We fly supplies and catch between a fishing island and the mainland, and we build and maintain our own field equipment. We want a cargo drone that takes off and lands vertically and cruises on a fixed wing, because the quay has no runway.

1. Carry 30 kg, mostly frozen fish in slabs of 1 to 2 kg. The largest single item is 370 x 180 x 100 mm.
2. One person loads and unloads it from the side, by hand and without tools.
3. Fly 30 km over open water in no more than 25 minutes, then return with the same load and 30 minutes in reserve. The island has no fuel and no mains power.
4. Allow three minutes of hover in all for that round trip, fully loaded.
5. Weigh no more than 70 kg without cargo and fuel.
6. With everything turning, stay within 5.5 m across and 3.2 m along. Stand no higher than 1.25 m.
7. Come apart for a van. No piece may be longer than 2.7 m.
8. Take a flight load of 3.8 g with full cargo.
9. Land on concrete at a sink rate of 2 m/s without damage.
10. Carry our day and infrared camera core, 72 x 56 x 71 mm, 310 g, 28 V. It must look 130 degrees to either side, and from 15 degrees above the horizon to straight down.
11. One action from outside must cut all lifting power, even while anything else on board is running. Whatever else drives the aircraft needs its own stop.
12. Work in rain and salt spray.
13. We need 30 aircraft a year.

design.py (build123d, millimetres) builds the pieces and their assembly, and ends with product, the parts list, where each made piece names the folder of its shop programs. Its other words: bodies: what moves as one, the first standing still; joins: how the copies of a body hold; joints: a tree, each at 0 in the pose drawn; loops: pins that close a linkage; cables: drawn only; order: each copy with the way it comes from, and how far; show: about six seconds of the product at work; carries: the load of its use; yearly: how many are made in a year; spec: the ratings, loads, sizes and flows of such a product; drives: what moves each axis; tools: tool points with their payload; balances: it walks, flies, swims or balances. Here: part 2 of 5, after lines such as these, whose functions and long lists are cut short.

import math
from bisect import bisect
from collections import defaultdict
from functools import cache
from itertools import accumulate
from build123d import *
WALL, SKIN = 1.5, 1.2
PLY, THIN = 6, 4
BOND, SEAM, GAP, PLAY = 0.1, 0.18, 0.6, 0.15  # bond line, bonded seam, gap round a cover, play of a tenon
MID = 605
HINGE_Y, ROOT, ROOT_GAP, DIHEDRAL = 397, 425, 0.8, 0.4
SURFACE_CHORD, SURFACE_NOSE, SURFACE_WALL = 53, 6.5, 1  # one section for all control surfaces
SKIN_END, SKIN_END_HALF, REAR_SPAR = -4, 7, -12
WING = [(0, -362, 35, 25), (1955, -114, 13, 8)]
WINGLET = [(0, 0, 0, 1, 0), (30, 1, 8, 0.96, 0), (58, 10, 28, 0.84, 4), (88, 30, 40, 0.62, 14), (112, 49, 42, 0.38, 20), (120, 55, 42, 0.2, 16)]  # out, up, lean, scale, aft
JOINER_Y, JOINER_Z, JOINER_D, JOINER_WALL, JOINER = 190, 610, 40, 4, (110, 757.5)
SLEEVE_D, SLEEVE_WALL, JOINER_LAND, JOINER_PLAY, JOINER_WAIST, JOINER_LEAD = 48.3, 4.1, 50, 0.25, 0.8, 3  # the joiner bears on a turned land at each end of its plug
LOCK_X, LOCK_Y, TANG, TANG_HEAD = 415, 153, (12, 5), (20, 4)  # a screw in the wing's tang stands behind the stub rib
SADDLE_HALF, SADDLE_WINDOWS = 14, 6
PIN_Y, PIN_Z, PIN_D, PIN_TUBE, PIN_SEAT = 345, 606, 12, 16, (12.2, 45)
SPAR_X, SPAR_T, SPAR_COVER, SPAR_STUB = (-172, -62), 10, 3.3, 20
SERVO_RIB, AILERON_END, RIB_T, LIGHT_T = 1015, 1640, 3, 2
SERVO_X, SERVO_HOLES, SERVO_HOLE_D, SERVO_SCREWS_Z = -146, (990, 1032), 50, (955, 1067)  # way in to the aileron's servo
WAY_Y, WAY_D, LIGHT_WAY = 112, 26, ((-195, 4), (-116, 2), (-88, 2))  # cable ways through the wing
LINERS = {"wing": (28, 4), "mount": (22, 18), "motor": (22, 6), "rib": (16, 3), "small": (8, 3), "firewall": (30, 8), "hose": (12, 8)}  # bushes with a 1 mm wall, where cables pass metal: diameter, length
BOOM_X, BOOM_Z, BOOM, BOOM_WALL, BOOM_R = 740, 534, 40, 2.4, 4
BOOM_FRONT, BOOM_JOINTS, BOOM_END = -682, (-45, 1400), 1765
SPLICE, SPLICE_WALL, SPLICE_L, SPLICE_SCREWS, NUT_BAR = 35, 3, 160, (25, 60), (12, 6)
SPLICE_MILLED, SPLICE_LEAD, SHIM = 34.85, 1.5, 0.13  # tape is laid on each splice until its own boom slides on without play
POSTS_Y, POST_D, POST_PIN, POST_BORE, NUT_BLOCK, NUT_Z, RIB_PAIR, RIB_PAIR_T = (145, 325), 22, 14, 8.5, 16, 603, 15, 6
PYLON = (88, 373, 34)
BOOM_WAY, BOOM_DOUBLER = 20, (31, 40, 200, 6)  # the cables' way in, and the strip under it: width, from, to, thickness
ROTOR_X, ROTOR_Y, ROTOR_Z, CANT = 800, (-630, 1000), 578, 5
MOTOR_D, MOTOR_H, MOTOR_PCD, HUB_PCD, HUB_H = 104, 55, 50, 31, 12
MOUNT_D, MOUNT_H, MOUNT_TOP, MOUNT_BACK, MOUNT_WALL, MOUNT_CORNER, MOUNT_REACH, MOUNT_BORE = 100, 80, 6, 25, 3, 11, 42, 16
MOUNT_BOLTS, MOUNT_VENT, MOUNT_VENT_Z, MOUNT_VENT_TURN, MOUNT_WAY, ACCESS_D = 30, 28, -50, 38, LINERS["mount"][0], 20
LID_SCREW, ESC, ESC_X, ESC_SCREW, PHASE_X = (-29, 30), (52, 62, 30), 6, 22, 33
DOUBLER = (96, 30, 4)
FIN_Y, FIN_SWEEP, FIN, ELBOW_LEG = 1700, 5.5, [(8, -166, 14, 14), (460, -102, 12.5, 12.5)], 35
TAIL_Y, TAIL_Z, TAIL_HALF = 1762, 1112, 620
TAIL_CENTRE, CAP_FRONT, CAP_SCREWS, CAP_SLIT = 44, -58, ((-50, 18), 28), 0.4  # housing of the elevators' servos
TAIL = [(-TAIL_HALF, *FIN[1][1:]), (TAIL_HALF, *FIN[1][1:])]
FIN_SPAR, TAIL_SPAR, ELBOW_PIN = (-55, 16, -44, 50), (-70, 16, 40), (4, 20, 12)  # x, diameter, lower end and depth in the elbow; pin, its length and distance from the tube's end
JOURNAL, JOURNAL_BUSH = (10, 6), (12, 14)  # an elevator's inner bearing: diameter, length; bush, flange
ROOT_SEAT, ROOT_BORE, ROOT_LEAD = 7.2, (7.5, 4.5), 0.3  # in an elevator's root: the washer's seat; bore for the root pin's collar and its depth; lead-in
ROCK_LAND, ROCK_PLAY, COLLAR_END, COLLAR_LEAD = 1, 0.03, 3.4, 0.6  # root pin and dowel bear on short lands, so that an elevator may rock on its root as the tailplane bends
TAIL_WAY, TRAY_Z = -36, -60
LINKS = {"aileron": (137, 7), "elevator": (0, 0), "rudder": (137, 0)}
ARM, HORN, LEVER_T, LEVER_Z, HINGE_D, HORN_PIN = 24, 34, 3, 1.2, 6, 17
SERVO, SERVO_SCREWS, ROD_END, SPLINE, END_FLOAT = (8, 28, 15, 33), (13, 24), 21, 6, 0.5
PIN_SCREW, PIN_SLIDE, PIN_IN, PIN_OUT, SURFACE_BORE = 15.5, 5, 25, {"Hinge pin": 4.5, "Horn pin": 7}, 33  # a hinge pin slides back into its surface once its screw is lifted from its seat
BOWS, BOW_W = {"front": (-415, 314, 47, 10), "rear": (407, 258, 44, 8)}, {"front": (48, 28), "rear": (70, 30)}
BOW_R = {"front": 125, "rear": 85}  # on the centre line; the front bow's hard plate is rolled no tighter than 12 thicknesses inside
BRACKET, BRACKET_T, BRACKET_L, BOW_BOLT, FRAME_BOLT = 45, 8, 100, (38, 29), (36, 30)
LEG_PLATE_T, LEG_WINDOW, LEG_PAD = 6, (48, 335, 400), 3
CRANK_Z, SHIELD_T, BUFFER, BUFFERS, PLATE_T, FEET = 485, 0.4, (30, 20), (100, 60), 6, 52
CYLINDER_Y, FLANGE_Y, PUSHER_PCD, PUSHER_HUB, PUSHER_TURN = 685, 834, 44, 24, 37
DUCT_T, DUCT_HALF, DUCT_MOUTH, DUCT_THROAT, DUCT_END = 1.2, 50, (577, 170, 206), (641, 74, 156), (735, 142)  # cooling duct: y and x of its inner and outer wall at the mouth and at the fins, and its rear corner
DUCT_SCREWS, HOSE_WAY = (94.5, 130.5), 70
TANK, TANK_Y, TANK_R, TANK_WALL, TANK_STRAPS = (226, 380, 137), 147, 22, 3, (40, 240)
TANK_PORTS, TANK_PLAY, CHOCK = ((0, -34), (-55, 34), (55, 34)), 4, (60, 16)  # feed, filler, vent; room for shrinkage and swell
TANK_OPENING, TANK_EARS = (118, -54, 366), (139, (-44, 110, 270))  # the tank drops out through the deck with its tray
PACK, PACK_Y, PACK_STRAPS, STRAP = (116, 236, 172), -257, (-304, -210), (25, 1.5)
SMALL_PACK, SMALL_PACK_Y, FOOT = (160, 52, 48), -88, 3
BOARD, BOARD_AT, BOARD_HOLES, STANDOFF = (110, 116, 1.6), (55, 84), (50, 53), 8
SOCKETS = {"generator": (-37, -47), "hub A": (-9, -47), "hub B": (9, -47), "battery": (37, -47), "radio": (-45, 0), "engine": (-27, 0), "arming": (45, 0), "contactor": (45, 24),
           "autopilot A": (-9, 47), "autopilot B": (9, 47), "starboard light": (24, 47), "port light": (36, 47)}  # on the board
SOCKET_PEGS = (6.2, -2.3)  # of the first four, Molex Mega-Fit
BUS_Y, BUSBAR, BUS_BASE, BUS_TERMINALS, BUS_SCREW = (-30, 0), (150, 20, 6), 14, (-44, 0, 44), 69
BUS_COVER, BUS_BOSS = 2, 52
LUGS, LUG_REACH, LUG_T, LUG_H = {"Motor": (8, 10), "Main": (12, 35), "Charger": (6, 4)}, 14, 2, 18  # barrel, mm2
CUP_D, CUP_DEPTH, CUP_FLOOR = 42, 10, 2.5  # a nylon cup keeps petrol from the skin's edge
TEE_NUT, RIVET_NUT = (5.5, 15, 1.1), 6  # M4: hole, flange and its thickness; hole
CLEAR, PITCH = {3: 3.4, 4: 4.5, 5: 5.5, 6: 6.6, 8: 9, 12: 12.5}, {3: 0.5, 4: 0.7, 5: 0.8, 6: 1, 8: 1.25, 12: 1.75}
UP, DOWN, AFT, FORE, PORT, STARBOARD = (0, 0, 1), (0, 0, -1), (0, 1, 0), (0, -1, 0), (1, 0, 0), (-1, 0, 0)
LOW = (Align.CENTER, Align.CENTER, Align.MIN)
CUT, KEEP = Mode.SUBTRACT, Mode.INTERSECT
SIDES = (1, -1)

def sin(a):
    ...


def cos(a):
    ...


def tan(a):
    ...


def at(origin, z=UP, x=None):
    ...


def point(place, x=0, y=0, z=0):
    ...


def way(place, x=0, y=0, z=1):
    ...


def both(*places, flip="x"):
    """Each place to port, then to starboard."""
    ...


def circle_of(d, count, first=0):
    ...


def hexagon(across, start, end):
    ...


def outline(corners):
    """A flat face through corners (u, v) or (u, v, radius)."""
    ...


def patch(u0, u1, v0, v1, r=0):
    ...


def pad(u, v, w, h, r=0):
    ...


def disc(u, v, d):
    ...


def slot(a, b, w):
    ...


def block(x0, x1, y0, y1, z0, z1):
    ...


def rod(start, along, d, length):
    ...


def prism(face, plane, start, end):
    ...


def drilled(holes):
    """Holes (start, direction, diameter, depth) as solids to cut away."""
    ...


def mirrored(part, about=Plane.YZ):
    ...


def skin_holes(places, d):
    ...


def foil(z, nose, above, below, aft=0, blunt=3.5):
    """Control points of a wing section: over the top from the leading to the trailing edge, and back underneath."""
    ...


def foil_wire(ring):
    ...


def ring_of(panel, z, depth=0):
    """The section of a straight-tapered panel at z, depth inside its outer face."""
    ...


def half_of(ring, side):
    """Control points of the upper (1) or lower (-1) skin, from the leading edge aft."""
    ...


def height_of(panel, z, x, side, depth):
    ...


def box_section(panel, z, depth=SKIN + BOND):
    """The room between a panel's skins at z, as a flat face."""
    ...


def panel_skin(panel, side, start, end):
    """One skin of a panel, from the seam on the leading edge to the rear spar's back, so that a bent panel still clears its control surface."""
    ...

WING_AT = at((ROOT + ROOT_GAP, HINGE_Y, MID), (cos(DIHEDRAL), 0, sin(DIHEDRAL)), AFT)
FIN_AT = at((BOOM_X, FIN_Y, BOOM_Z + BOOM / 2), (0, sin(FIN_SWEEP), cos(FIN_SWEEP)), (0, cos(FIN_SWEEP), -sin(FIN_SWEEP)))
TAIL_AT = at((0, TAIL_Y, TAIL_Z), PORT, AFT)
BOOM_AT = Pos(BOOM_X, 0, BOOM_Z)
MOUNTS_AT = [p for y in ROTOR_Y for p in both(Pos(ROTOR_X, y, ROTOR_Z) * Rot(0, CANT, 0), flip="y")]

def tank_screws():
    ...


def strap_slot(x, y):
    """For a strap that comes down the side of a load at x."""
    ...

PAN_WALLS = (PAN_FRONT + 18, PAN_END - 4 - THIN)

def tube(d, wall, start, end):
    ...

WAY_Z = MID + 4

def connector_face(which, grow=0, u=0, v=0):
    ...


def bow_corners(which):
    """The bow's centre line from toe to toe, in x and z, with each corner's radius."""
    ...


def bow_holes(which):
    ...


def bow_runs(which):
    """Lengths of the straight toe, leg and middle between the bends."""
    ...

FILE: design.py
def make_bow(which):
    """Where the frame leaves no room ahead of the bolts, the middle is wider behind them; the feet stay in line with the bolts."""
    corners, slope, half, (wide, foot) = bow_corners(which), BOWS[which][2], BOWS[which][3] / 2, BOW_W[which]
    shift, faces, leg = half * tan(slope / 2), [], bow_runs(which)[1]
    ahead = min(wide / 2, BOW_BOLT[1] - 1)
    for side in SIDES:
        faces.append([(x + (side * math.copysign(shift, x) if r else 0), z + side * half, r and r + side * (half if z > half else -half)) for x, z, r in corners][::side])
    down = Vector(cos(slope), 0, -sin(slope))
    knee = at(Vector(corners[2][0], 0, corners[2][1]) + down * (BOW_R[which] * tan(slope / 2)), (sin(slope), 0, cos(slope)), down)
    tapers = [(p, outline([(0, s * edge), (leg, s * foot / 2), (leg + 120, s * foot / 2), (leg + 120, s * wide), (0, s * wide)]))
              for aft, p in zip(SIDES, both(knee, flip="y")) for s, edge in ((aft, wide - ahead), (-aft, ahead))]
    with BuildPart() as bow:
        with BuildSketch(Plane.XZ.offset(ahead - wide / 2)):
            add(outline(faces[0] + faces[1]))
        extrude(amount=wide / 2, both=True)
        add([prism(taper, Plane(p), -20, 70) for p, taper in tapers], mode=CUT)
        add(drilled(bow_holes(which)), mode=CUT)
    return bow.part


def leg_bracket_holes():
    return [hole for s in SIDES for hole in (((s * BOW_BOLT[0], BOW_BOLT[1], 0), UP, CLEAR[8], BRACKET_T + 1), ((s * FRAME_BOLT[0], 0, FRAME_BOLT[1] - LEG_PAD), AFT, CLEAR[8], BRACKET_T + 1))]


def make_leg_bracket():
    with BuildPart() as bracket:
        with BuildSketch(Plane.YZ):
            add([patch(0, BRACKET, 0, BRACKET_T), patch(0, BRACKET_T, 0, BRACKET)])
        extrude(amount=BRACKET_L / 2, both=True)
        add(drilled(leg_bracket_holes()), mode=CUT)
    return bracket.part


def make_leg_pad():
    """Hard rubber between bow and bracket: the bow flexes under it without prying at its bolts, and rebounds less."""
    with BuildPart() as part:
        with BuildSketch():
            add(patch(-BRACKET_L / 2, BRACKET_L / 2, 5, BRACKET, 3))
            add([disc(s * BOW_BOLT[0], BOW_BOLT[1], CLEAR[8]) for s in SIDES], mode=CUT)
        extrude(amount=LEG_PAD / 2, both=True)
    return part.part


# ---------------------------------------------------------------- tank, power wiring and engine bearer

def tank_body(depth=0):
    with BuildPart() as body:
        Box(*(size - 2 * depth for size in TANK))
        fillet(body.edges(), TANK_R - depth)
    return body.part


def tank_holes():
    return [((x, TANK[1] / 2, z), FORE, 10, TANK_WALL + 4) for x, z in TANK_PORTS]


def make_tank():
    with BuildPart() as tank:
        add(tank_body())
        add([tank_body(TANK_WALL), *drilled(tank_holes())], mode=CUT)
    return tank.part


def make_tank_tray():
    half, front, _ = TANK_OPENING
    with BuildPart() as tray:
        with BuildSketch():
            add([patch(-half - 12, half + 12, front - 8, PAN_WALLS[1] + THIN, 8), patch(-CHOCK[0] / 2 - 6, CHOCK[0] / 2 + 6, 0, TANK_Y + TANK[1] / 2 + 11, 4), *(disc(x, y, 24) for x, y in tank_screws())])
            add([*(disc(x, y, CLEAR[4]) for x, y in tank_screws()), *(strap_slot(s * TANK[0] / 2, y) for s in SIDES for y in TANK_STRAPS)], mode=CUT)
            add([pad(s * 52, y, 84, long, 15) for s in SIDES for y, long in ((-8, 44), (95, 64), (185, 64), (290, 50))], mode=CUT)
        extrude(amount=THIN / 2, both=True)
    return tray.part


def make_tank_chock():
    """It stands on the tray, clear of the tank's end."""
    with BuildPart() as chock:
        with BuildSketch(Plane.YZ):
            add(patch(-8, TANK_PLAY + 5, 0, CHOCK[1]))
            add(patch(-100, TANK_PLAY, 0, 100, TANK_R), mode=CUT)
        extrude(amount=CHOCK[0] / 2, both=True)
    return chock.part


def make_filler_cup():
    r = CUP_D / 2 - BOND
    with BuildPart() as cup:
        with BuildSketch(Plane.XZ):
            add(outline([(CLEAR[12] / 2, -CUP_DEPTH - CUP_FLOOR), (r, -CUP_DEPTH - CUP_FLOOR, 2), (r, SEAM), (r + 7, SEAM), (r + 6, 2), (r - 2, 2, 1), (r - 2, -CUP_DEPTH, 1), (CLEAR[12] / 2, -CUP_DEPTH)]))
        revolve(axis=Axis.Z)
    return cup.part


def make_battery_rim():
    """It keeps the avionics battery in its place under the strap."""
    with BuildPart() as rim:
        with BuildSketch():
            RectangleRounded(SMALL_PACK[0] + 15, SMALL_PACK[1] + 9, 8)
            RectangleRounded(SMALL_PACK[0] + 1, SMALL_PACK[1] + 1, 4, mode=CUT)
            Rectangle(SMALL_PACK[0] + 7, STRAP[0] + 2, mode=CUT)
        extrude(amount=12)
    return rim.part


BUS_MIDDLE, BUS_TOP = sum(BUS_Y) / 2, BUS_BASE + BUSBAR[2] + LUG_H + 4


def busbar_outline(grow=0):
    return pad(0, BUS_MIDDLE, BUSBAR[0] + 6 + 2 * grow, BUS_Y[1] - BUS_Y[0] + 28 + 2 * grow, 4 + grow)


def make_busbar_base():
    with BuildPart() as base:
        with BuildSketch():
            add(busbar_outline())
        extrude(amount=BUS_BASE)
        with BuildSketch(Plane.XY.offset(BUS_BASE)):
            add([pad(0, BUS_MIDDLE, BUSBAR[0], 4), *(disc(s * BUS_BOSS, BUS_MIDDLE, 8) for s in SIDES)])
        extrude(amount=BUS_TOP - BUS_BASE)  # a fence between plus and minus
        add([rod((x, y, 2), UP, d, BUS_BASE) for y in BUS_Y for x, d in (*((s * BUS_SCREW, 2.3) for s in SIDES), *((x, 8) for x in BUS_TERMINALS))], mode=CUT)
        add([rod((s * BUS_BOSS, BUS_MIDDLE, BUS_TOP), DOWN, 2.3, 10) for s in SIDES], mode=CUT)
    return base.part


def lugs():
    """Kind, pole, terminal and layer. The power unit's plus goes to the battery's side of the contactor, so it has only its minus here."""
    return [(kind, pole, k, layer) for layer, middle in enumerate(("Main", "Charger")) for k, kind in enumerate(("Motor", middle, "Motor")) for pole in (0, 1) if (kind, pole) != ("Charger", 0)]


def make_busbar_cover():
    """It shuts in both bars, and slides up their cables for service."""
    with BuildPart() as cover:
        with BuildSketch(Plane.XY.offset(BUS_BASE - 3)):
            add(busbar_outline(1.8))
        extrude(amount=BUS_TOP - BUS_BASE + 3 + BUS_COVER)
        with BuildSketch():
            add(busbar_outline(0.3))
        extrude(amount=BUS_TOP, mode=CUT)
        add([rod((BUS_TERMINALS[k] + LUG_REACH * (1 - 2 * layer), BUS_Y[pole], BUS_TOP), UP, LUGS[kind][0] - 1, BUS_COVER) for kind, pole, k, layer in lugs()], mode=CUT)
        add([rod((s * BUS_BOSS, BUS_MIDDLE, BUS_TOP), UP, CLEAR[3], BUS_COVER) for s in SIDES], mode=CUT)
    return cover.part


def busbar_holes():
    hole = lambda x, d, *how: ((x, 0, BUSBAR[2] / 2), DOWN, d, BUSBAR[2] + 1, *how)
    return [*(hole(x, 6, "tap") for x in BUS_TERMINALS), *(hole(s * BUS_SCREW, CLEAR[3]) for s in SIDES)]


def make_busbar():
    with BuildPart() as bar:
        with BuildSketch():
            RectangleRounded(*BUSBAR[:2], 3)
        extrude(amount=BUSBAR[2] / 2, both=True)
        add(drilled(busbar_holes()), mode=CUT)
    return bar.part


def make_power_board():
    with BuildPart() as board:
        with BuildSketch():
            Rectangle(*BOARD[:2])
            with GridLocations(2 * BOARD_HOLES[0], 2 * BOARD_HOLES[1], 2, 2):
                Circle(1.6, mode=CUT)
            add([disc(x + s * SOCKET_PEGS[0], y + SOCKET_PEGS[1], 3) for x, y in list(SOCKETS.values())[:4] for s in SIDES], mode=CUT)
        extrude(amount=BOARD[2])
    return board.part


def make_engine_plate():
    with BuildPart() as plate:
        with BuildSketch():
            RectangleRounded(2 * BUFFERS[0] + 30, 2 * BUFFERS[1] + 30, 15)
            Circle(48, mode=CUT)
            add([pad(s * 92, 0, 26, 70, 10) for s in SIDES], mode=CUT)
            with GridLocations(2 * BUFFERS[0], 2 * BUFFERS[1], 2, 2):
                Circle(CLEAR[8] / 2, mode=CUT)
            with GridLocations(2 * FEET, 2 * FEET, 2, 2):
                Circle(CLEAR[8] / 2, mode=CUT)
        extrude(amount=PLATE_T / 2, both=True)
    return plate.part


def duct_corners():
    """The cooling duct's plan: its outer wall from the mouth to the fins, its rear edge, its inner wall from the fins to the mouth."""
    (mouth, inner, outer), (throat, foot, head), (end, corner) = DUCT_MOUTH, DUCT_THROAT, DUCT_END
    return [Vector(p) for p in ((outer, mouth), (head, throat), (corner, end), (foot, end), (foot, throat), (inner, mouth))]


def duct_wall(which):
    """Where the wall of the scoop or the baffle begins, at the fins, and ends, at the mouth."""
    return duct_corners()[1::-1] if which == "scoop" else duct_corners()[4:]


def duct_frame(which):
    """The scoop is the duct's roof and outer wall, the baffle its floor and inner wall. x lies along the bend, y across the plate, z toward the other plate."""
    (start, end), across = duct_wall(which), Vector(DOWN if which == "scoop" else UP)
    return Plane(start - across * DUCT_HALF, x_dir=end - start, z_dir=across)


def duct_bend(which):
    return (duct_wall(which)[1] - duct_wall(which)[0]).length - 4


def duct_plate(which):
    """The flat part of a scoop or baffle in its frame, up to the start of its bend."""
    frame = duct_frame(which)
    flat = lambda p: tuple(frame.to_local_coords(Vector(p)))[:2]
    with BuildSketch() as plate:
        add(outline([flat(p) for p in duct_corners()]))
        add([patch(-300, 300, -300, 2 * DUCT_T), *(disc(*flat((x, CYLINDER_Y)), CLEAR[4]) for x in DUCT_SCREWS)], mode=CUT)
    return plate.face()


def make_duct(which):
    """The duct takes ram air from beside the cowl and drives it between a cylinder's fins; it leaves past the silencers, round the propeller's shaft."""
    t = DUCT_T
    with BuildPart() as part:
        with BuildSketch(Plane.YZ):
            add(outline([(3 * t, -t), (0, -t, 2 * t), (0, 2 * DUCT_HALF), (t, 2 * DUCT_HALF), (t, 0, t), (3 * t, 0)]))
        extrude(amount=duct_bend(which))
        add(prism(duct_plate(which), Plane.XY, -t, 0))
    return part.part


def clamp_plate(d, bore, pcd, count):
    with BuildPart() as plate:
        with BuildSketch():
            Circle(d / 2)
            Circle(bore / 2, mode=CUT)
            with PolarLocations(pcd / 2, count):
                Circle(CLEAR[5] / 2, mode=CUT)
        extrude(amount=RIB_T / 2, both=True)
    return plate.part


def make_pusher_plate():
    return clamp_plate(64, 12, PUSHER_PCD, 6)


def make_rotor_plate():
    return clamp_plate(46, 10, HUB_PCD, 4)


# ---------------------------------------------------------------- control surfaces and their linkages

def surface_corners(depth=0):
    """The section's wedge behind its round nose."""
    lean = math.degrees(math.asin((SURFACE_NOSE - 1.4) / SURFACE_CHORD))
    r, end = SURFACE_NOSE - depth, SURFACE_CHORD - depth * 7
    half = (r - end * sin(lean)) / cos(lean)
    return [(r * sin(lean), r * cos(lean)), (end, half), (end, -half), (r * sin(lean), -r * cos(lean))]


def surface_face():
    with BuildSketch() as face:
        Circle(SURFACE_NOSE)
        add(outline(surface_corners()))
    return face.face()


def surface_voids():
    """The hinge bore, with stock for the reamer, and a hollow on each side of the web that takes the horn's dowel."""
    (x0, y0), (x1, y1) = surface_corners(SURFACE_WALL)[:2]
    half = lambda x: y0 + (y1 - y0) * (x - x0) / (x1 - x0)
    return [disc(0, 0, HINGE_D - 0.3), *(outline([(a, half(a), 0.8), (b, half(b), 0.8), (b, -half(b), 0.8), (a, -half(a), 0.8)]) for a, b in ((4.3, HORN_PIN - 2.7), (HORN_PIN + 2.7, 44)))]


SURFACE_START = LEVER_Z + LEVER_T
SURFACES = {"aileron": AILERON_END - RIB_T - LEVER_Z - SERVO_RIB - SURFACE_START - END_FLOAT, "inner": SERVO_RIB - RIB_T - 2 * BOND, "outer": WING[1][0] - AILERON_END - BOND,
            "elevator": TAIL_HALF - RIB_T - LEVER_Z - TAIL_CENTRE - SURFACE_START - END_FLOAT, "rudder": FIN[1][0] - RIB_T - FIN[0][0] - 2 * LEVER_Z - END_FLOAT}  # lengths


PIN_SEAT_Y, PIN_SEAT_D, RUDDER_PIN = -4.6, 6.2, 15


def surface_section(which):
    with BuildPart() as section:
        with BuildSketch():
            add(surface_face())
            add(surface_voids(), mode=CUT)
        extrude(amount=SURFACES[which] / 2, both=True)
    return section.part


def surface_holes(which):
    """Both ends are reamed alike, so that one aileron or elevator fits either side."""
    half, bores = SURFACES[which] / 2, [(0, HINGE_D + 0.03, SURFACE_BORE), *([] if which == "rudder" else [(HORN_PIN, 3.02, 15)])]
    holes = [((x, 0, s * half), (0, 0, -s), d, depth, "ream") for s in SIDES for x, d, depth in bores]
    return [*holes, ((0, SURFACE_NOSE, RUDDER_PIN - half), FORE, 2, 2 * SURFACE_NOSE + 1)] if which == "rudder" else holes


def pin_slots(which):
    """Where a hinge pin's screw is seated, and how far it slides: along z."""
    return [(s * (SURFACES[which] / 2 - PIN_SCREW), s * (SURFACES[which] / 2 - PIN_SCREW - PIN_SLIDE)) for s in SIDES[:1 if which == "rudder" else 2]]


def make_surface(which):
    with BuildPart() as surface:
        add(surface_section(which))
        add(drilled(surface_holes(which)), mode=CUT)
        for seat, back in pin_slots(which):
            add([rod((0, PIN_SEAT_Y, seat), FORE, PIN_SEAT_D, 4), prism(slot((0, seat), (0, back), CLEAR[3]), Plane.XZ, 2, 8)], mode=CUT)
    return surface.part


def hinge_pin_holes():
    return [((0, HINGE_D / 2, -PIN_SCREW), FORE, 3, HINGE_D + 1, "tap")]


def make_hinge_pin(name):
    with BuildPart() as pin:
        with BuildSketch(Plane.XY.offset(-PIN_IN)):
            Circle(HINGE_D / 2)
        extrude(amount=PIN_IN + PIN_OUT[name])
        add(drilled(hinge_pin_holes()), mode=CUT)
    return pin.part


def root_pin_profile():
    """Radius and distance from the elevator's end: a hinge pin's shank, and a collar with a short land and a lead-in."""
    shank, collar, land = HINGE_D / 2, (ROOT_BORE[0] - ROCK_PLAY) / 2, COLLAR_END - COLLAR_LEAD
    return [(shank - ROOT_LEAD, -PIN_IN), (shank, ROOT_LEAD - PIN_IN), (shank, END_FLOAT), (collar, land - ROCK_LAND), (collar, land), (collar - COLLAR_LEAD * tan(30), COLLAR_END)]


def make_root_pin():
    with BuildPart() as pin:
        add(turned(root_pin_profile(), 0))
        add(drilled(hinge_pin_holes()), mode=CUT)
    return pin.part


def make_trailing_edge(which):
    """Its flat front is bonded to the rear spar and to the edges of both skins."""
    front, (end, tip) = REAR_SPAR + THIN + BOND, surface_corners()[1]
    half = lambda x: SKIN_END_HALF + (tip - SKIN_END_HALF) * (x - front) / (end - front)
    cell = lambda a, b, wall, r: outline([(a, half(a) - wall, r), (b, half(b) - wall, r), (b, wall - half(b), r), (a, wall - half(a), r)])
    with BuildPart() as edge:
        with BuildSketch():
            add(cell(front, end, 0, 0.3))
            add([cell(a, b, SURFACE_WALL, 0.8) for a, b in ((front + SURFACE_WALL, HORN_PIN), (HORN_PIN + SURFACE_WALL, 45))], mode=CUT)
        extrude(amount=SURFACES[which])
    return edge.part


def lever_holes(length, thick=LEVER_T):
    return [((0, -length, thick / 2), DOWN, 3, thick + 1, "tap")]


def horn_holes():
    return [*(((x, 0, LEVER_T / 2), DOWN, d + 0.02, LEVER_T + 1, "ream") for x, d in ((0, HINGE_D), (HORN_PIN, 3))), *lever_holes(HORN)]


def make_horn():
    with BuildPart() as horn:
        with BuildSketch():
            add([surface_face() & patch(-10, HORN_PIN + 6, -10, 10), disc(0, -HORN, 9), outline([(1, 0), (1, -12), (-4.2, 1 - HORN), (4, -HORN - 1.6), (HORN_PIN, -2)])])
        extrude(amount=LEVER_T / 2, both=True)
        add(drilled(horn_holes()), mode=CUT)
    return horn.part


def spline_holes():
    """Drilled first, then broached to the servo's shaft."""
    return [((0, 0, LEVER_T / 2), DOWN, SPLINE, LEVER_T + 1)]


SPLINE_FIT, ROOT_FIT, ROOT_MOUTH = SPLINE + 0.02, SPLINE - 0.02, SPLINE + 1  # an elevator's root is a light press fit on its servo's shaft, with a countersunk mouth


def make_servo_arm():
    with BuildPart() as arm:
        with BuildSketch():
            Circle(6.5)
            add(slot((0, 0), (0, -ARM), 8))
        extrude(amount=LEVER_T / 2, both=True)
        add([hexagon(SPLINE_FIT, -LEVER_T, LEVER_T), *drilled(lever_holes(ARM))], mode=CUT)
    return arm.part


def elevator_root_face():
    return surface_face() & patch(-10, HORN_PIN + 14, -10, 10)


def elevator_root_holes():
    """The washer's seat, which leaves a hub as thick as a servo arm; the bores for root pin and dowel; the relief behind the dowel's land."""
    top = LEVER_T / 2
    return [((0, 0, top), DOWN, ROOT_SEAT, JOURNAL[1]), ((0, 0, top), DOWN, *ROOT_BORE),
            ((HORN_PIN, 0, top), DOWN, 3 + ROCK_PLAY, LEVER_T), ((HORN_PIN, 0, -top), UP, CLEAR[3], LEVER_T - ROCK_LAND)]


def make_elevator_root():
    """Screwed against the shoulder of the servo's shaft. Its journal runs in the tail's centre, so that the shaft carries torque only."""
    with BuildPart() as root:
        with BuildSketch():
            add(elevator_root_face())
        extrude(amount=LEVER_T / 2, both=True)
        with BuildSketch(Plane.XY.offset(-LEVER_T / 2)):
            Circle(JOURNAL[0] / 2)
        extrude(amount=-JOURNAL[1])
        add([hexagon(ROOT_FIT, -LEVER_T - JOURNAL[1], LEVER_T), *drilled(elevator_root_holes())], mode=CUT)
        with Locations((0, 0, -LEVER_T / 2 - JOURNAL[1])):
            Cone(ROOT_MOUTH / 2, 0, ROOT_MOUTH / 2, align=LOW, mode=CUT)
        chamfer(root.faces().sort_by(Axis.Z)[-1].inner_wires().sort_by(SortBy.LENGTH)[-1].edges(), ROOT_LEAD)
    return root.part


TILLER_HUB, RUDDER_SHAFT = 16, 100


def tiller_holes():
    return [((0, 0, LEVER_T), DOWN, HINGE_D + 0.02, 2 * LEVER_T + 1, "ream"), ((TILLER_HUB / 2, 0, 0), STARBOARD, 2, TILLER_HUB + 1), *lever_holes(HORN, 2 * LEVER_T)]


def make_tiller():
    with BuildPart() as tiller:
        with BuildSketch():
            add([pad(0, 0, TILLER_HUB, 14, 3), slot((0, 0), (0, -HORN), 9)])
        extrude(amount=LEVER_T, both=True)
        add(drilled(tiller_holes()), mode=CUT)
    return tiller.part


def rudder_shaft_holes():
    """For the spring pins of the tiller and of the rudder."""
    rudder = TRAY_Z - SURFACE_START - FIN[0][0] - LEVER_Z - RUDDER_PIN
    return [((HINGE_D / 2, 0, -LEVER_T), STARBOARD, 2, HINGE_D + 1), ((0, HINGE_D / 2, rudder), FORE, 2, HINGE_D + 1)]


def make_rudder_shaft():
    with BuildPart() as shaft:
        with BuildSketch():
            Circle(HINGE_D / 2)
        extrude(amount=-RUDDER_SHAFT)
        add(drilled(rudder_shaft_holes()), mode=CUT)
    return shaft.part


def servo_screws(link):
    ahead, drop = LINKS[link]
    return [(-ahead - x, -drop) for x in SERVO_SCREWS]


def servo_cuts(link):
    ahead, drop = LINKS[link]
    return [disc(-ahead, -drop, 9), *(disc(x, y, CLEAR[3]) for x, y in servo_screws(link))]


def bush_holes():
    return [((0, 0, RIB_T / 2), DOWN, 8, RIB_T + 1, "ream")]


def rib(panel, z, thick, cuts, hinge=False):
    """A rib whose outer face lies at z; a hinge rib reaches to the trailing edge and takes a bush."""
    with BuildPart() as part:
        with BuildSketch():
            add(box_section(panel, z))
            if hinge:
                add(surface_face())
            else:
                add(patch(REAR_SPAR, 10, -20, 20), mode=CUT)
            add(cuts, mode=CUT)
        extrude(amount=thick / 2, both=True)
        if hinge:
            add(drilled(bush_holes()), mode=CUT)
    return part.part


def rear_spar(panel, start, end):
    """The strip that closes a panel ahead of the hinge gap, in z and y."""
    with BuildPart() as spar:
        with BuildSketch():
            add(outline([(z, height_of(panel, z, REAR_SPAR + THIN, side, SKIN + BOND)) for z, side in ((start, -1), (end, -1), (end, 1), (start, 1))]))
        extrude(amount=THIN / 2, both=True)
    return spar.part


REAR_SPAR_AT = at((REAR_SPAR + THIN / 2, 0, 0), STARBOARD, UP)


# ---------------------------------------------------------------- wing

def in_wing(x, y, z):
    """A place on the aircraft, in the wing's frame."""
    return point(WING_AT.inverse(), x, y, z)

@cache
def under_wing(x, z):
    """The place on the lower skin's outer face, with z pointing out of it."""
    here, aft, out = (Vector(u, height_of(WING, v, u, -1, 0), v) for u, v in ((x, z), (x + 1, z), (x, z + 1)))
    return at(here, (aft - here).cross(out - here), aft - here)


def servo_cover_screws():
    return [under_wing(SERVO_X, z) for z in SERVO_SCREWS_Z]


def wing_holes():
    down = way(WING_AT.inverse(), z=1)
    holes = [(in_wing(BOOM_X, y, MID - 30), down, d, 28) for y, d in ((WAY_Y, WAY_D), *((y, POST_D + 1) for y in POSTS_Y))]
    return [*holes, *(((SERVO_X, -25, z), AFT, SERVO_HOLE_D, 20) for z in SERVO_HOLES), *skin_holes(servo_cover_screws(), CLEAR[3])]


@cache
def make_wing_skin(side):
    with BuildPart() as skin:
        add(panel_skin(WING, side, 0, WING[1][0]))
        if side < 0:
            add(drilled(wing_holes()), mode=CUT)
    return skin.part


def make_starboard_skin(side):
    return mirrored(make_wing_skin(side), Plane.XY)


SPAR_SWEEP = math.degrees(math.atan((SPAR_X[1] - SPAR_X[0]) / WING[1][0]))


@cache
def spar_ends():
    return [[height_of(WING, row[0], x, side, SKIN) - side * SPAR_COVER for side in (-1, 1)] for row, x in zip(WING, SPAR_X)]


def spar_at(z):
    """The main spar at z: its middle along the chord, its lower and its upper edge."""
    t = z / WING[1][0]
    return [a + (b - a) * t for a, b in zip((SPAR_X[0], *spar_ends()[0]), (SPAR_X[1], *spar_ends()[1]))]


SPAR_AT = at((SPAR_X[0], 0, 0), (-cos(SPAR_SWEEP), 0, sin(SPAR_SWEEP)), (sin(SPAR_SWEEP), 0, cos(SPAR_SWEEP)))


@cache
def make_spar():
    """Each hinge rib slides on from the tip until it meets a stop on the lower edge."""
    end, stops = WING[1][0] + SPAR_STUB, [(z - RIB_T - back, 1, drop) for z in (SERVO_RIB, AILERON_END) for back, drop in ((30, 0), (6, 1.2), (0.3, 1.2), (0.3, 0))]
    with BuildPart() as spar:
        with BuildSketch():
            add(outline([(z / cos(SPAR_SWEEP), spar_at(z)[edge] - drop) for z, edge, drop in ((0.5, 1, 0), *stops, (end, 1, 0), (end, 2, 0), (0.5, 2, 0))]))
            add([disc(z, (spar_at(z)[1] + spar_at(z)[2]) / 2, round(spar_at(z)[2] - spar_at(z)[1] - 20)) for z in (*range(50, 280, 44), *range(380, 980, 40))], mode=CUT)
        extrude(amount=SPAR_T / 2, both=True)
    return spar.part


def spar_slot(start, end):
    (x0, low, high), x1 = spar_at(start), spar_at(end)[0]
    half = SPAR_T / 2 / cos(SPAR_SWEEP) + PLAY / 2
    return patch(x0 - half, x1 + half, low - PLAY / 2, high + PLAY / 2)


def level_hole(z, y, height, make):
    """A hole in the rib at z for something that lies level across the aircraft."""
    spot = in_wing(ROOT + ROOT_GAP + z, y, height)
    return make(spot.X, spot.Y)


def main_rib(start, thick, cuts):
    z = start + thick / 2
    return rib(WING, start + thick, thick, [spar_slot(start, start + thick), level_hole(z, JOINER_Y, JOINER_Z, lambda x, y: disc(x, y, JOINER_D + PLAY)), *cuts])


def make_root_rib():
    level = lambda y, z, make: level_hole(PLY / 2, y, z, make)
    return main_rib(0, PLY, [level(PIN_Y, PIN_Z, lambda x, y: disc(x, y, PIN_D + BOND)), level(WAY_Y, WAY_Z, lambda x, y: connector_face("root", BOND, x, y)),
                             level(LOCK_Y, JOINER_Z, lambda x, y: pad(x, y, TANG[0] + PLAY, TANG[1] + PLAY)), slot((-135, 4), (-90, 3), 24)])


def tang_holes():
    return [((0, 0, TANG[1] / 2), DOWN, 5, TANG[1] + 1, "tap")]


def make_lock_tang():
    """Its head lies behind the root rib and its tip passes the stub rib, so that neither joiner nor sleeve is drilled."""
    neck = ROOT + ROOT_GAP + PLY + BOND - LOCK_X
    with BuildPart() as tang:
        with BuildSketch():
            add([outline([(-9, 3), (-4, TANG[0] / 2), (neck, TANG[0] / 2), (neck, -TANG[0] / 2), (-4, -TANG[0] / 2), (-9, -3)]), pad(neck + TANG_HEAD[1] / 2, 0, *TANG_HEAD[::-1])])
        extrude(amount=TANG[1] / 2, both=True)
        add(drilled(tang_holes()), mode=CUT)
    return tang.part


BOOM_RIBS = {which: BOOM_X + s * RIB_PAIR - RIB_PAIR_T / 2 - ROOT - ROOT_GAP for which, s in (("inner", -1), ("outer", 1))}


def make_boom_rib(which):
    start = BOOM_RIBS[which]
    blocks = [level_hole(start + RIB_PAIR_T / 2, y, NUT_Z + 5, lambda x, y: pad(x, y, NUT_BLOCK + PLAY, NUT_BLOCK + PLAY)) for y in POSTS_Y]
    return main_rib(start, RIB_PAIR_T, [*blocks, disc(WAY_Y - HINGE_Y, 3, LINERS["wing"][0]), disc(-115, 4, 24)])


def rib_windows(z):
    nose, spar = ring_of(WING, z)[0].X, spar_at(z)
    return [slot((nose + 26, 2), (spar[0] - 24, (spar[1] + spar[2]) / 2), round((spar[2] - spar[1]) * 0.55)), disc(spar[0] + 28, 2, round((spar[2] - spar[1]) * 0.5))]


def make_tip_rib():
    z = WING[1][0] - THIN
    return rib(WING, z + THIN, THIN, [spar_slot(z, z + THIN), *rib_windows(z)])


JOINER_AT = at((0, JOINER_Y, JOINER_Z), PORT, AFT)


def make_saddle():
    """It is bonded between joiner and spar from rib to rib, and passes the wing's moment along that whole length."""
    start, end, root = PLY + 0.3, BOOM_RIBS["inner"] - 0.3, ROOT + ROOT_GAP
    back = lambda z, wall: (spar_at(z)[0] - SPAR_T / 2 / cos(SPAR_SWEEP) - BOND + HINGE_Y - JOINER_Y - wall, root + z)
    cell = lambda a, b, front, wall, r: outline([(front, root + a, r), (*back(a, wall), r), (*back(b, wall), r), (front, root + b, r)])
    pitch = (end - start - 14) / SADDLE_WINDOWS
    with BuildPart() as saddle:
        with BuildSketch(Plane.XZ):
            add(cell(start, end, 15.5, 0, 0))
            add([cell(start + 14 + k * pitch, start + (k + 1) * pitch, JOINER_D / 2 + 3, 3, 2) for k in range(SADDLE_WINDOWS)], mode=CUT)
        extrude(amount=SADDLE_HALF, both=True)
        add(rod((0, 0, root), UP, JOINER_D + 2 * BOND, end + 1), mode=CUT)
    return saddle.part


# Foam cores carry both skins between the ribs, and the seam on the leading edge: from, to, and the cutter of their pockets
CORES = {"inner": (PLY + TANG_HEAD[1] + 2, BOOM_RIBS["inner"] - BOND, 12), "middle": (BOOM_RIBS["outer"] + RIB_PAIR_T + BOND, SERVO_RIB - RIB_T - BOND, 8),
         "outer": (SERVO_RIB + BOND, AILERON_END - RIB_T - BOND, 8)}
CORE_WEB, CORE_ROOF, CORE_BACK = 10, 6, -46  # foam beside and over a hollow, and where the last one ends


def hollows(count, *ends):
    """Side by side between two ends, each of which is a z, a front and a back."""
    def cell(k, z, front, back):
        pitch = (back - front + CORE_WEB) / count
        walls = front + k * pitch, front + (k + 1) * pitch - CORE_WEB
        return z, *walls, min(height_of(WING, z, x, 1, SKIN + BOND) for x in walls) - CORE_ROOF

    return [("hollow", *(cell(k, *end) for end in ends)) for k in range(count)]


@cache
def core_pockets(which):
    """Open underneath, so that a core is lowered over spar, cables and servo. Each has a title, and at either end its z, front, back and roof."""
    start, end, _ = CORES[which]
    ends, cables, joiner, bay = (start - 10, end + 10), WAY_Y - HINGE_Y, JOINER_Y - HINGE_Y - JOINER_D / 2 - 1, (SERVO_SCREWS_Z[0] - 12, SERVO_SCREWS_Z[1] + 12)
    run = lambda z, a, b: a + (b - a) * (z - start) / (end - start)
    spar = lambda z, front=None: (z, front or spar_at(z)[0] - SPAR_T / 2 - 0.2, spar_at(z)[0] + SPAR_T / 2 + 0.2, spar_at(z)[2] + 0.2)
    way_for = lambda a, b, half, roof: ("cable way", *((z, run(z, a, b) - half, run(z, a, b) + half, roof) for z in ends))
    servo = lambda *zs: ("servo bay", *((z, SERVO_X - 34, SERVO_X + 29, 6) for z in zs))
    aft = hollows(1 if which == "outer" else 2, *((z, spar(z)[2] + CORE_WEB, CORE_BACK) for z in (start + CORE_WEB, end - CORE_WEB)))
    if which == "inner":
        return [("joiner and spar", *(spar(z, joiner) for z in ends)), ("cable way", *((z, cables - 14, joiner - CORE_WEB, 15) for z in ends)),
                ("plug", *((z, cables - 30, cables + 30, 19) for z in (ends[0], 30))), *aft]
    middle = which == "middle"
    lead, half, roof = ((cables, LIGHT_WAY[0][0]), 8, 10) if middle else ((LIGHT_WAY[0][0], LIGHT_WAY[1][0]), 5, 7)
    span = (start + CORE_WEB, bay[0] - CORE_WEB) if middle else (bay[1] + CORE_WEB, end - 80)
    fore = hollows(1 + middle, *((z, run(z, *lead) + half + CORE_WEB, spar(z)[1] - CORE_WEB) for z in span))
    return [("spar", *(spar(z) for z in ends)), way_for(*lead, half, roof), servo(bay[0], ends[1]) if middle else servo(ends[0], bay[1]), *fore, *aft]


def pocket_face(which, pocket):
    """In x and z."""
    _, (z0, front0, back0, _), (z1, front1, back1, _) = pocket
    return outline([(x, z, CORES[which][2] / 2 + 0.5) for x, z in ((front0, z0), (back0, z0), (back1, z1), (front1, z1))])


@cache
def make_core(which):
    start, end, _ = CORES[which]
    with BuildPart() as core:
        add(Solid.make_loft([box_section(WING, z).outer_wire().moved(Pos(0, 0, z)) for z in (start, end)], ruled=True))
        split(bisect_by=Plane.YZ.offset(REAR_SPAR - BOND), keep=Keep.BOTTOM)
        for pocket in core_pockets(which):
            (z0, *_, roof0), (z1, *_, roof1) = pocket[1:]
            add(prism(pocket_face(which, pocket), Plane.XZ, -40, 40).split(Plane((0, roof0, z0), z_dir=(0, z1 - z0, roof0 - roof1)), Keep.BOTTOM), mode=CUT)
    return core.part


def make_starboard_core(which):
    return mirrored(make_core(which), Plane.XY)


def make_servo_rib():
    return rib(WING, SERVO_RIB, RIB_T, [spar_slot(SERVO_RIB - RIB_T, SERVO_RIB), *servo_cuts("aileron"), disc(*LIGHT_WAY[0], LINERS["rib"][0]), slot((-90, 2), (-50, 1), 12)], hinge=True)


def make_aileron_rib():
    return rib(WING, AILERON_END, RIB_T, [spar_slot(AILERON_END - RIB_T, AILERON_END), disc(*LIGHT_WAY[1], LINERS["small"][0]), slot((-58, 2), (-30, 1), 9)], hinge=True)


def make_rear_spar(which):
    return rear_spar(*{"inner": (WING, 0, SERVO_RIB - RIB_T), "middle": (WING, SERVO_RIB, AILERON_END - RIB_T), "outer": (WING, AILERON_END, WING[1][0]),
                       "fin": (FIN, FIN[0][0] + BOND, FIN[1][0] - RIB_T), "tail": (TAIL, TAIL_CENTRE + BOND, TAIL_HALF - RIB_T)}[which])


def joiner_turned():
    """Radius and place of the turned length: a tapered nose, and a land on each side of a waist that clears the sleeve's bow."""
    tip, r, land, waist = JOINER[0], JOINER_D / 2, (SLEEVE_D - JOINER_PLAY) / 2 - SLEEVE_WALL, (JOINER_D - JOINER_WAIST) / 2
    return [(r - 2, tip), (waist, tip + JOINER_LEAD), (land, tip + 12), (land, tip + JOINER_LAND), (waist, tip + JOINER_LAND + 8), (waist, ROOT - JOINER_LAND - 8), (land, ROOT - JOINER_LAND),
            (land, ROOT), (r, ROOT + 0.7)]


def make_joiner():
    return turned([*joiner_turned(), (JOINER_D / 2, JOINER[1])], JOINER_D - 2 * JOINER_WALL)


def nut_block_holes():
    return [((0, 0, 0), UP, 8, NUT_BLOCK + 1, "tap")]


def make_nut_block():
    with BuildPart() as nut:
        Box(2 * RIB_PAIR + RIB_PAIR_T, NUT_BLOCK, NUT_BLOCK, align=LOW)
        add(drilled(nut_block_holes()), mode=CUT)
    return nut.part


LIGHT_AT = at((WING[1][1] + 2.5, 0.5, WING[1][0] + 16), STARBOARD, UP)


@cache
def make_winglet():
    tip, sections = WING[1][0], []
    for out, up, lean, size, aft in WINGLET:
        place = Pos(SURFACE_CHORD + aft, up, tip + BOND + out) * Rot(-lean, 0, 0)
        sections.append(foil_wire([point(place, (p.X - SURFACE_CHORD) * size, p.Y * size) for p in foil(0, *WING[1][1:])]))
    with BuildPart() as winglet:
        add(Solid.make_loft(sections))
        add(prism(spar_slot(tip, tip + SPAR_STUB + 1), Plane.XY, tip - 1, tip + SPAR_STUB + 1), mode=CUT)
        add([rod(point(LIGHT_AT, z=6), PORT, 8.1, 33), rod((*LIGHT_WAY[2], tip - 1), UP, 6, 17)], mode=CUT)  # lamp seat and its cable way
    return winglet.part


def make_starboard_winglet():
    return mirrored(make_winglet(), Plane.XY)


@cache
def make_servo_cover():
    ahead, z, (start, end) = LINKS["aileron"][0], SERVO_RIB + LEVER_Z + LEVER_T / 2, SERVO_SCREWS_Z
    with BuildPart() as cover:
        add(Solid.make_loft([Wire([Edge.make_bezier(*a), Edge.make_line(a[-1], b[-1]), Edge.make_bezier(*b[::-1]), Edge.make_line(b[0], a[0])])
                             for s in (start - 20, end + 20) for a, b in [[half_of(ring_of(WING, s, -depth), -1) for depth in (BOND, BOND + RIB_T)]]], ruled=True))
        add(prism(patch(SERVO_X - 31, SERVO_X + 33, start - 9, end + 9, 14), Plane.XZ, 0, 40), mode=KEEP)
        add([prism(slot((-ahead - 10, z), (-ahead + 10, z), 6), Plane.XZ, 0, 40), *(rod(p.position, way(p), CLEAR[3], 5) for p in servo_cover_screws())], mode=CUT)
    return cover.part


def make_starboard_servo_cover():
    return mirrored(make_servo_cover(), Plane.XY)


# ---------------------------------------------------------------- booms and lift units

def boom_tube(start, end, holes, side=BOOM, wall=BOOM_WALL):
    with BuildPart() as boom:
        with BuildSketch(Plane.XZ.offset(-start)):
            RectangleRounded(side, side, BOOM_R)
            RectangleRounded(side - 2 * wall, side - 2 * wall, BOOM_R - wall, mode=CUT)
        extrude(amount=start - end)
        add(drilled(holes), mode=CUT)
    return boom.part


def wall_hole(y, face, d, *how):
    return (Vector(0, y, 0) + Vector(face) * (BOOM / 2), Vector(face) * -1, d, BOOM_WALL + 4, *how)


def mount_wall_holes(y):
    """Bolts and cables pass the outboard wall; the key reaches the bolts through the inboard one."""
    return [wall_hole(y, PORT, MOUNT_WAY), *(wall_hole(y + s * MOUNT_BOLTS, face, d) for s in SIDES for face, d in ((PORT, CLEAR[8]), (STARBOARD, ACCESS_D)))]


BOOM_LENGTHS = {"front": (BOOM_FRONT, BOOM_JOINTS[0] - GAP), "main": BOOM_JOINTS, "tail": (BOOM_JOINTS[1] + GAP, BOOM_END)}


def in_boom(x, z):
    """A place on the fin's centre plane, in the boom's frame."""
    return point(BOOM_AT.inverse() * FIN_AT, x, 0, z)


TRAY_SCREWS = (1600, 1735)


def boom_holes(which):
    if which == "front":
        return [*mount_wall_holes(ROTOR_Y[0]), *(wall_hole(BOOM_JOINTS[0] - y, DOWN, CLEAR[5]) for y in SPLICE_SCREWS)]
    if which == "main":
        return [*mount_wall_holes(ROTOR_Y[1]), wall_hole(WAY_Y, UP, BOOM_WAY), *(wall_hole(y, face, d) for y in POSTS_Y for face, d in ((UP, POST_PIN + 0.25), (DOWN, CLEAR[8])))]
    down = way(FIN_AT, z=-1)
    return [*(wall_hole(BOOM_JOINTS[1] + y, DOWN, CLEAR[5]) for y in SPLICE_SCREWS), *(wall_hole(y, DOWN, RIVET_NUT) for y in TRAY_SCREWS),
            (in_boom(FIN_SPAR[0], -3), down, FIN_SPAR[1] + 0.25, 46), (in_boom(0, 2), down, 9, 46), (in_boom(TAIL_WAY + 6, 0), down, LINERS["small"][0], 12)]


@cache
def make_boom(which):
    with BuildPart() as boom:
        add(boom_tube(*BOOM_LENGTHS[which], boom_holes(which)))
        if which == "tail":
            add(prism(servo_window(), Plane.XY, -BOOM, 0), mode=CUT)
    return boom.part


def make_starboard_boom(which):
    return mirrored(make_boom(which))


def servo_window():
    return pad(0, in_boom(-LINKS["rudder"][0] - 10, TRAY_Z + 5).Y + 1, SERVO[2] + 5, 48, 4)


def make_boom_doubler():
    """Bonded under the boom's top wall, it makes good what the holes for the cables and the front post take from it."""
    wide, start, end, thick = BOOM_DOUBLER
    with BuildPart() as strip:
        with BuildSketch():
            add(outline([(s * x, y, 3) for s in SIDES for x, y in ((4, start), (wide / 2, start + 25), (wide / 2, end - 25), (4, end))[::s]]))
            add([disc(0, WAY_Y, BOOM_WAY), disc(0, POSTS_Y[0], POST_PIN + 0.5)], mode=CUT)
        extrude(amount=thick / 2, both=True)
    return strip.part


def splice_holes():
    return [((0, -y, -SPLICE / 2), UP, CLEAR[5], SPLICE_WALL + 3) for y in SPLICE_SCREWS]


NUT_BAR_ENDS = (-SPLICE_SCREWS[1] - 10, 10 - SPLICE_SCREWS[0])


def nut_bar_holes():
    return [((0, -y, 0), UP, 5, NUT_BAR[1] + 1, "tap") for y in SPLICE_SCREWS]


def make_nut_bar():
    with BuildPart() as bar:
        with BuildSketch():
            add(patch(-NUT_BAR[0] / 2, NUT_BAR[0] / 2, *NUT_BAR_ENDS))
        extrude(amount=NUT_BAR[1])
        add(drilled(nut_bar_holes()), mode=CUT)
    return bar.part


def make_splice():
    """Its four faces are milled to size, with a lead-in at each end."""
    half, end = SPLICE_MILLED / 2, SPLICE_L / 2
    side = outline([(s * x, t * y) for s, t in ((1, 1), (-1, 1), (-1, -1), (1, -1)) for x, y in ((half, end - SPLICE_LEAD), (half - SPLICE_LEAD, end))[::s * t]])
    with BuildPart() as splice:
        add(boom_tube(-end, end, splice_holes(), SPLICE, SPLICE_WALL))
        for plane in (Plane.XY, Plane.ZY):
            add(prism(side, plane, -SPLICE, SPLICE), mode=KEEP)
    return splice.part


POST_LOW, POST_TOP = BOOM_WALL - BOOM + 0.05, NUT_Z + 5 - NUT_BLOCK / 2 - BOOM_Z - BOOM / 2


def post_profile():
    """Radius and height; the pin passes the boom's top wall and backs its bottom wall against the bolt."""
    return [(POST_PIN / 2 - 0.8, POST_LOW), (POST_PIN / 2, POST_LOW + 0.8), (POST_PIN / 2, 0), (POST_D / 2 - 0.5, 0), (POST_D / 2, 0.5), (POST_D / 2, POST_TOP - 0.5), (POST_D / 2 - 0.5, POST_TOP)]


def turned(profile, bore):
    with BuildPart() as part:
        with BuildSketch(Plane.XZ):
            add(outline([(bore / 2, profile[0][1]), *profile, (bore / 2, profile[-1][1])]))
        revolve(axis=Axis.Z)
    return part.part


def make_boom_post():
    return turned(post_profile(), POST_BORE)


@cache
def make_pylon():
    front, end, width = PYLON
    lower = [Vector(p.Y, p.Z - GAP) for p in (point(WING_AT, *q) for q in half_of(ring_of(WING, BOOM_X - width / 2 - ROOT), -1))]
    wing = Face(Wire([Edge.make_bezier(*lower), *Wire.make_polygon([lower[-1], (end + 40, MID + 9), lower[0]], close=False).edges()]))
    with BuildPart() as pylon:
        with BuildSketch(Plane.XY.offset(BOOM_Z + BOOM / 2)):
            for depth, mode in ((0, Mode.ADD), (2.5, CUT)):
                half = width / 2 - depth
                add(outline([(half, front + depth, half - 0.5), (half, end - 35, 40), (0, end + 8 - depth * 2.7, 5 - depth), (-half, end - 35, 40), (-half, front + depth, half - 0.5)]), mode=mode)
        extrude(amount=MID - BOOM_Z - BOOM / 2)
        add(prism(wing, Plane.YZ, -width, width), mode=CUT)
    return pylon.part


def in_mount(x, y):
    """A place level with the boom's axis, x outboard of it, in the motor mount's frame."""
    return point(MOUNTS_AT[0].inverse(), BOOM_X + x, ROTOR_Y[0] + y, BOOM_Z)


MOUNT_OUT = Vector(cos(CANT), 0, sin(CANT))


def mount_outline(back, depth, corner):
    half = MOUNT_D / 2 - depth
    with BuildSketch() as face:
        Circle(half)
        add(patch(-60, 0, -60, 60), mode=CUT)
        add(outline([(0, half), (-back, half, corner), (-back, -half, corner), (0, -half)]))
    return face.face()


def mount_side_holes():
    vents = [(Vector(cos(a), sin(a), 0) * (MOUNT_D / 2) + Vector(0, 0, MOUNT_VENT_Z), (-cos(a), -sin(a), 0), MOUNT_VENT, 9) for a in (MOUNT_VENT_TURN, -MOUNT_VENT_TURN)]
    return [*vents, (in_mount(BOOM / 2, 0), MOUNT_OUT, MOUNT_WAY, 14), *((in_mount(BOOM / 2, s * MOUNT_BOLTS), MOUNT_OUT, 8, 15, "tap") for s in SIDES)]


@cache
def make_motor_mount():
    with BuildPart() as mount:
        with BuildSketch():
            add(mount_outline(MOUNT_REACH, 0, 0))
        extrude(amount=-MOUNT_H)
        split(bisect_by=Plane(in_mount(BOOM / 2, 0), z_dir=MOUNT_OUT))
        with BuildSketch(Plane.XY.offset(-MOUNT_TOP)):
            add(mount_outline(MOUNT_BACK, MOUNT_WALL, MOUNT_CORNER))
        extrude(amount=-MOUNT_H, mode=CUT)
        add([rod((x, y, 0), DOWN, d, MOUNT_TOP) for x, y, d in ((0, 0, MOUNT_BORE), (PHASE_X, 0, LINERS["motor"][0]), *((x, y, CLEAR[6]) for x, y in circle_of(MOTOR_PCD, 4, 45)))], mode=CUT)
        add([rod((LID_SCREW[0], s * LID_SCREW[1], -MOUNT_H), UP, 4, 12) for s in SIDES], mode=CUT)
        add(drilled(mount_side_holes()), mode=CUT)
    return mount.part


def make_mount_lid():
    with BuildPart() as lid:
        with BuildSketch():
            add(mount_outline(33, 0, 3))
            add([*(disc(LID_SCREW[0], s * LID_SCREW[1], CLEAR[4]) for s in SIDES), *(disc(ESC_X, s * ESC_SCREW, CLEAR[4]) for s in SIDES)], mode=CUT)
            add([slot((-10, s * 39), (12, s * 39), 5) for s in SIDES], mode=CUT)  # drains
        extrude(amount=LIGHT_T / 2, both=True)
    return lid.part


def make_doubler():
    with BuildPart() as doubler:
        with BuildSketch():
            RectangleRounded(*DOUBLER[:2], 4)
            add([disc(0, 0, MOUNT_WAY), *(disc(s * MOUNT_BOLTS, 0, CLEAR[8]) for s in SIDES)], mode=CUT)
        extrude(amount=DOUBLER[2] / 2, both=True)
    return doubler.part


def make_mount_cover(which):
    """The boom's cover at a motor; the front one also closes its end."""
    start, end = {"front": (BOOM_FRONT - ROTOR_Y[0] - 3, 68), "rear": (-62, 62)}[which]
    with BuildPart() as cover:
        add(block(-BOOM / 2 - 7, BOOM / 2 - 0.5, start, end, -BOOM / 2 - 8, BOOM / 2 + 8))
        fillet(cover.edges().group_by(Axis.X)[0] + cover.edges().filter_by(Axis.X), 2.9)
        add(block(-BOOM / 2 - BOND, BOOM, start + (3 - BOND if which == "front" else -1), end + 1, -BOOM / 2 - BOND, BOOM / 2 + BOND), mode=CUT)
        add(block(-BOOM / 2 - 4.5, BOOM / 2 - 6, start + 12, end - 10, -BOOM / 2 - 5.5, BOOM / 2 + 5.5), mode=CUT)  # it is bonded by its rims
        add([rod((0, s * MOUNT_BOLTS, 0), STARBOARD, ACCESS_D + 2, BOOM) for s in SIDES], mode=CUT)
    return cover.part


def make_boom_cap():
    with BuildPart() as cap:
        with BuildSketch():
            RectangleRounded(BOOM, BOOM, BOOM_R)
        extrude(amount=4)
        fillet(cap.edges().group_by(Axis.Z)[-1], 3)
        with BuildSketch():
            RectangleRounded(BOOM - 2 * (BOOM_WALL + BOND), BOOM - 2 * (BOOM_WALL + BOND), 2)
            RectangleRounded(BOOM - 10, BOOM - 10, 2, mode=CUT)
        extrude(amount=-8)
    return cap.part


# ---------------------------------------------------------------- tail

def make_fin_skin(side):
    with BuildPart() as skin:
        add(panel_skin(FIN, side, FIN[0][0] + 0.2, FIN[1][0] - 0.1))
    return skin.part


TAIL_SKIN = TAIL_HALF - TAIL_CENTRE - 2 * BOND


def make_tail_skin():
    with BuildPart() as skin:
        add(panel_skin(TAIL, 1, -TAIL_SKIN / 2, TAIL_SKIN / 2))
    return skin.part


def cap_screws():
    """Where the heads of the servo cap's screws bear."""
    return [at((x, -4, s * CAP_SCREWS[1]), FORE) for x in CAP_SCREWS[0] for s in SIDES]


@cache
def tail_housing():
    """The tailplane's middle, a little fuller at the hinge line, with a nest for each elevator's servo and a seat for its bush."""
    behind, ahead, thick, high = SERVO
    fuller, wall = {3: 12.5, 4: 10.2, 5: 9.6}, TAIL_CENTRE - RIB_T - JOURNAL[1]
    ring = [Vector(p.X, math.copysign(fuller.get(min(k, 14 - k), p.Y), p.Y), -TAIL_CENTRE) for k, p in enumerate(foil(0, *FIN[1][1:]))]
    with BuildPart() as housing:
        extrude(Face(foil_wire(ring)), 2 * TAIL_CENTRE, UP)
        add([block(-ahead - 0.3, behind + 0.3, -thick / 2, thick / 2, *sorted((s * (wall - high - 0.3), s * wall))) for s in SIDES], mode=CUT)
        add([block(TAIL_WAY - 7, -ahead, -5, 5, -26, 26), *(rod((0, 0, s * wall), (0, 0, s), JOURNAL_BUSH[0], TAIL_CENTRE - wall) for s in SIDES)], mode=CUT)
    return housing.part


def make_tail_centre():
    with BuildPart() as centre:
        add(tail_housing())
        add(block(CAP_FRONT, 60, -20, CAP_SLIT / 2, -TAIL_CENTRE, TAIL_CENTRE), mode=CUT)
        add([prism(box_section(TAIL, 0) - patch(REAR_SPAR, 10, -20, 20), Plane.XY, s * TAIL_CENTRE, s * (TAIL_CENTRE + 12)) for s in SIDES])  # the skins' seats
        add([rod((x, 0, -TAIL_CENTRE - 12), UP, d, 2 * TAIL_CENTRE + 24) for x, d in ((TAIL_SPAR[0], TAIL_SPAR[1] + BOND), (TAIL_WAY, 8))], mode=CUT)
        add([rod(point(p, z=-4), way(p, z=-1), 4, 7.2) for p in cap_screws()], mode=CUT)
    return centre.part


def make_servo_cap():
    with BuildPart() as cap:
        add(tail_housing())
        add(block(CAP_FRONT + 0.3, 50, -20, -CAP_SLIT / 2, 0.3 - TAIL_CENTRE, TAIL_CENTRE - 0.3), mode=KEEP)
        add([rod((TAIL_WAY, 0, -TAIL_CENTRE), UP, 8, 2 * TAIL_CENTRE), *(rod(point(p, z=z), way(p), d, 20) for p in cap_screws() for z, d in ((-4, CLEAR[3]), (0, 6.5)))], mode=CUT)
    return cap.part


FIN_RIB, TAIL_RIB = 250, 330


def make_fin_rib(top):
    cuts = [disc(FIN_SPAR[0], 0, FIN_SPAR[1] + BOND), disc(TAIL_WAY + 6, 0, LINERS["small"][0])]
    return rib(FIN, FIN[1][0], RIB_T, cuts, hinge=True) if top else rib(FIN, FIN_RIB + THIN, THIN, [*cuts, slot((-105, 0), (-80, 0), 11)])


def make_tail_rib(end):
    return rib(TAIL, 0, RIB_T if end else THIN, [disc(TAIL_SPAR[0], 0, TAIL_SPAR[1] + BOND), disc(TAIL_WAY, 0, LINERS["small"][0])], hinge=end)


TAIL_TUBES = {"fin": (FIN_SPAR[1], 1.5, FIN_SPAR[2], FIN[1][0] + FIN_SPAR[3]), "tail": (TAIL_SPAR[1], 1.5, -TAIL_HALF - TAIL_SPAR[2], TAIL_HALF + TAIL_SPAR[2])}


def tail_tube_holes(which):
    d, _, start, end = TAIL_TUBES[which]
    return [((0, d / 2, z), FORE, ELBOW_PIN[0], d + 1) for z in (end - ELBOW_PIN[2], start + ELBOW_PIN[2])[:1 + (which == "tail")]]


def make_tail_tube(which):
    with BuildPart() as part:
        add(tube(*TAIL_TUBES[which]))
        add(drilled(tail_tube_holes(which)), mode=CUT)
    return part.part


def elbow_pins():
    """The middle of the pin through each tube's end."""
    return [frame * at((spar[0], 0, TAIL_TUBES[which][3] - ELBOW_PIN[2]), FORE) for which, frame, spar in (("tail", TAIL_AT, TAIL_SPAR), ("fin", FIN_AT, FIN_SPAR))]


def boom_face(height):
    """The level plane height above the boom's axis, in the fin's frame."""
    return Plane(FIN_AT.inverse() * BOOM_AT * Pos(0, 0, height))


@cache
def make_fin_root():
    top = FIN[0][0]
    with BuildPart() as root:
        add(Solid.make_loft([foil_wire(ring_of(FIN, z)) for z in (-25, top)], ruled=True))
        split(bisect_by=boom_face(BOOM / 2))
        with BuildSketch(Plane.XY.offset(top)):
            add(box_section(FIN, top + 10))
            add(patch(REAR_SPAR, 10, -20, 20), mode=CUT)
        extrude(amount=10)
        add([rod((x, 0, -30), UP, d, 60) for x, d in ((FIN_SPAR[0], FIN_SPAR[1] + BOND), (TAIL_WAY + 6, 10), (0, 8))], mode=CUT)
        add(prism(slot((-135, 0), (-80, 0), 16), Plane.XY, -30, 30), mode=CUT)
    return root.part


def printed_seat(z):
    """A bush's seat, reamed after printing."""
    return [((0, 0, z), DOWN, 8, RIB_T + 1, "ream")]


def make_rudder_tray():
    """It carries the rudder's servo and lower bush under the boom."""
    ahead = LINKS["rudder"][0]
    with BuildPart() as tray:
        with BuildSketch(Plane.XY.offset(TRAY_Z)):
            add(patch(-ahead - 36, 48, -14, 14, 10))
        extrude(amount=30)
        split(bisect_by=boom_face(-BOOM / 2), keep=Keep.BOTTOM)
        add([block(-ahead - SERVO[1] - 1, -ahead + SERVO[0] + 1, -SERVO[2] / 2 - 0.5, SERVO[2] / 2 + 0.5, TRAY_Z + RIB_T, 0), block(-24, 60, -20, 20, TRAY_Z - 1, TRAY_Z + LEVER_T),
             *(prism(cut, Plane.XY, TRAY_Z - 1, 0) for cut in (*servo_cuts("rudder"), disc(0, 0, 8)))], mode=CUT)
        under = boom_face(-BOOM / 2).location
        add([rod(point(under, y=y, z=z), way(under, z=-1), d, 30) for y in TRAY_SCREWS for z, d in ((1, CLEAR[4]), (-5, 8.5))], mode=CUT)
        add([rod(point(under, y=y), way(under, z=-1), 7.4, 0.5) for y in TRAY_SCREWS], mode=CUT)  # for the rivet nuts' heads
    return tray.part
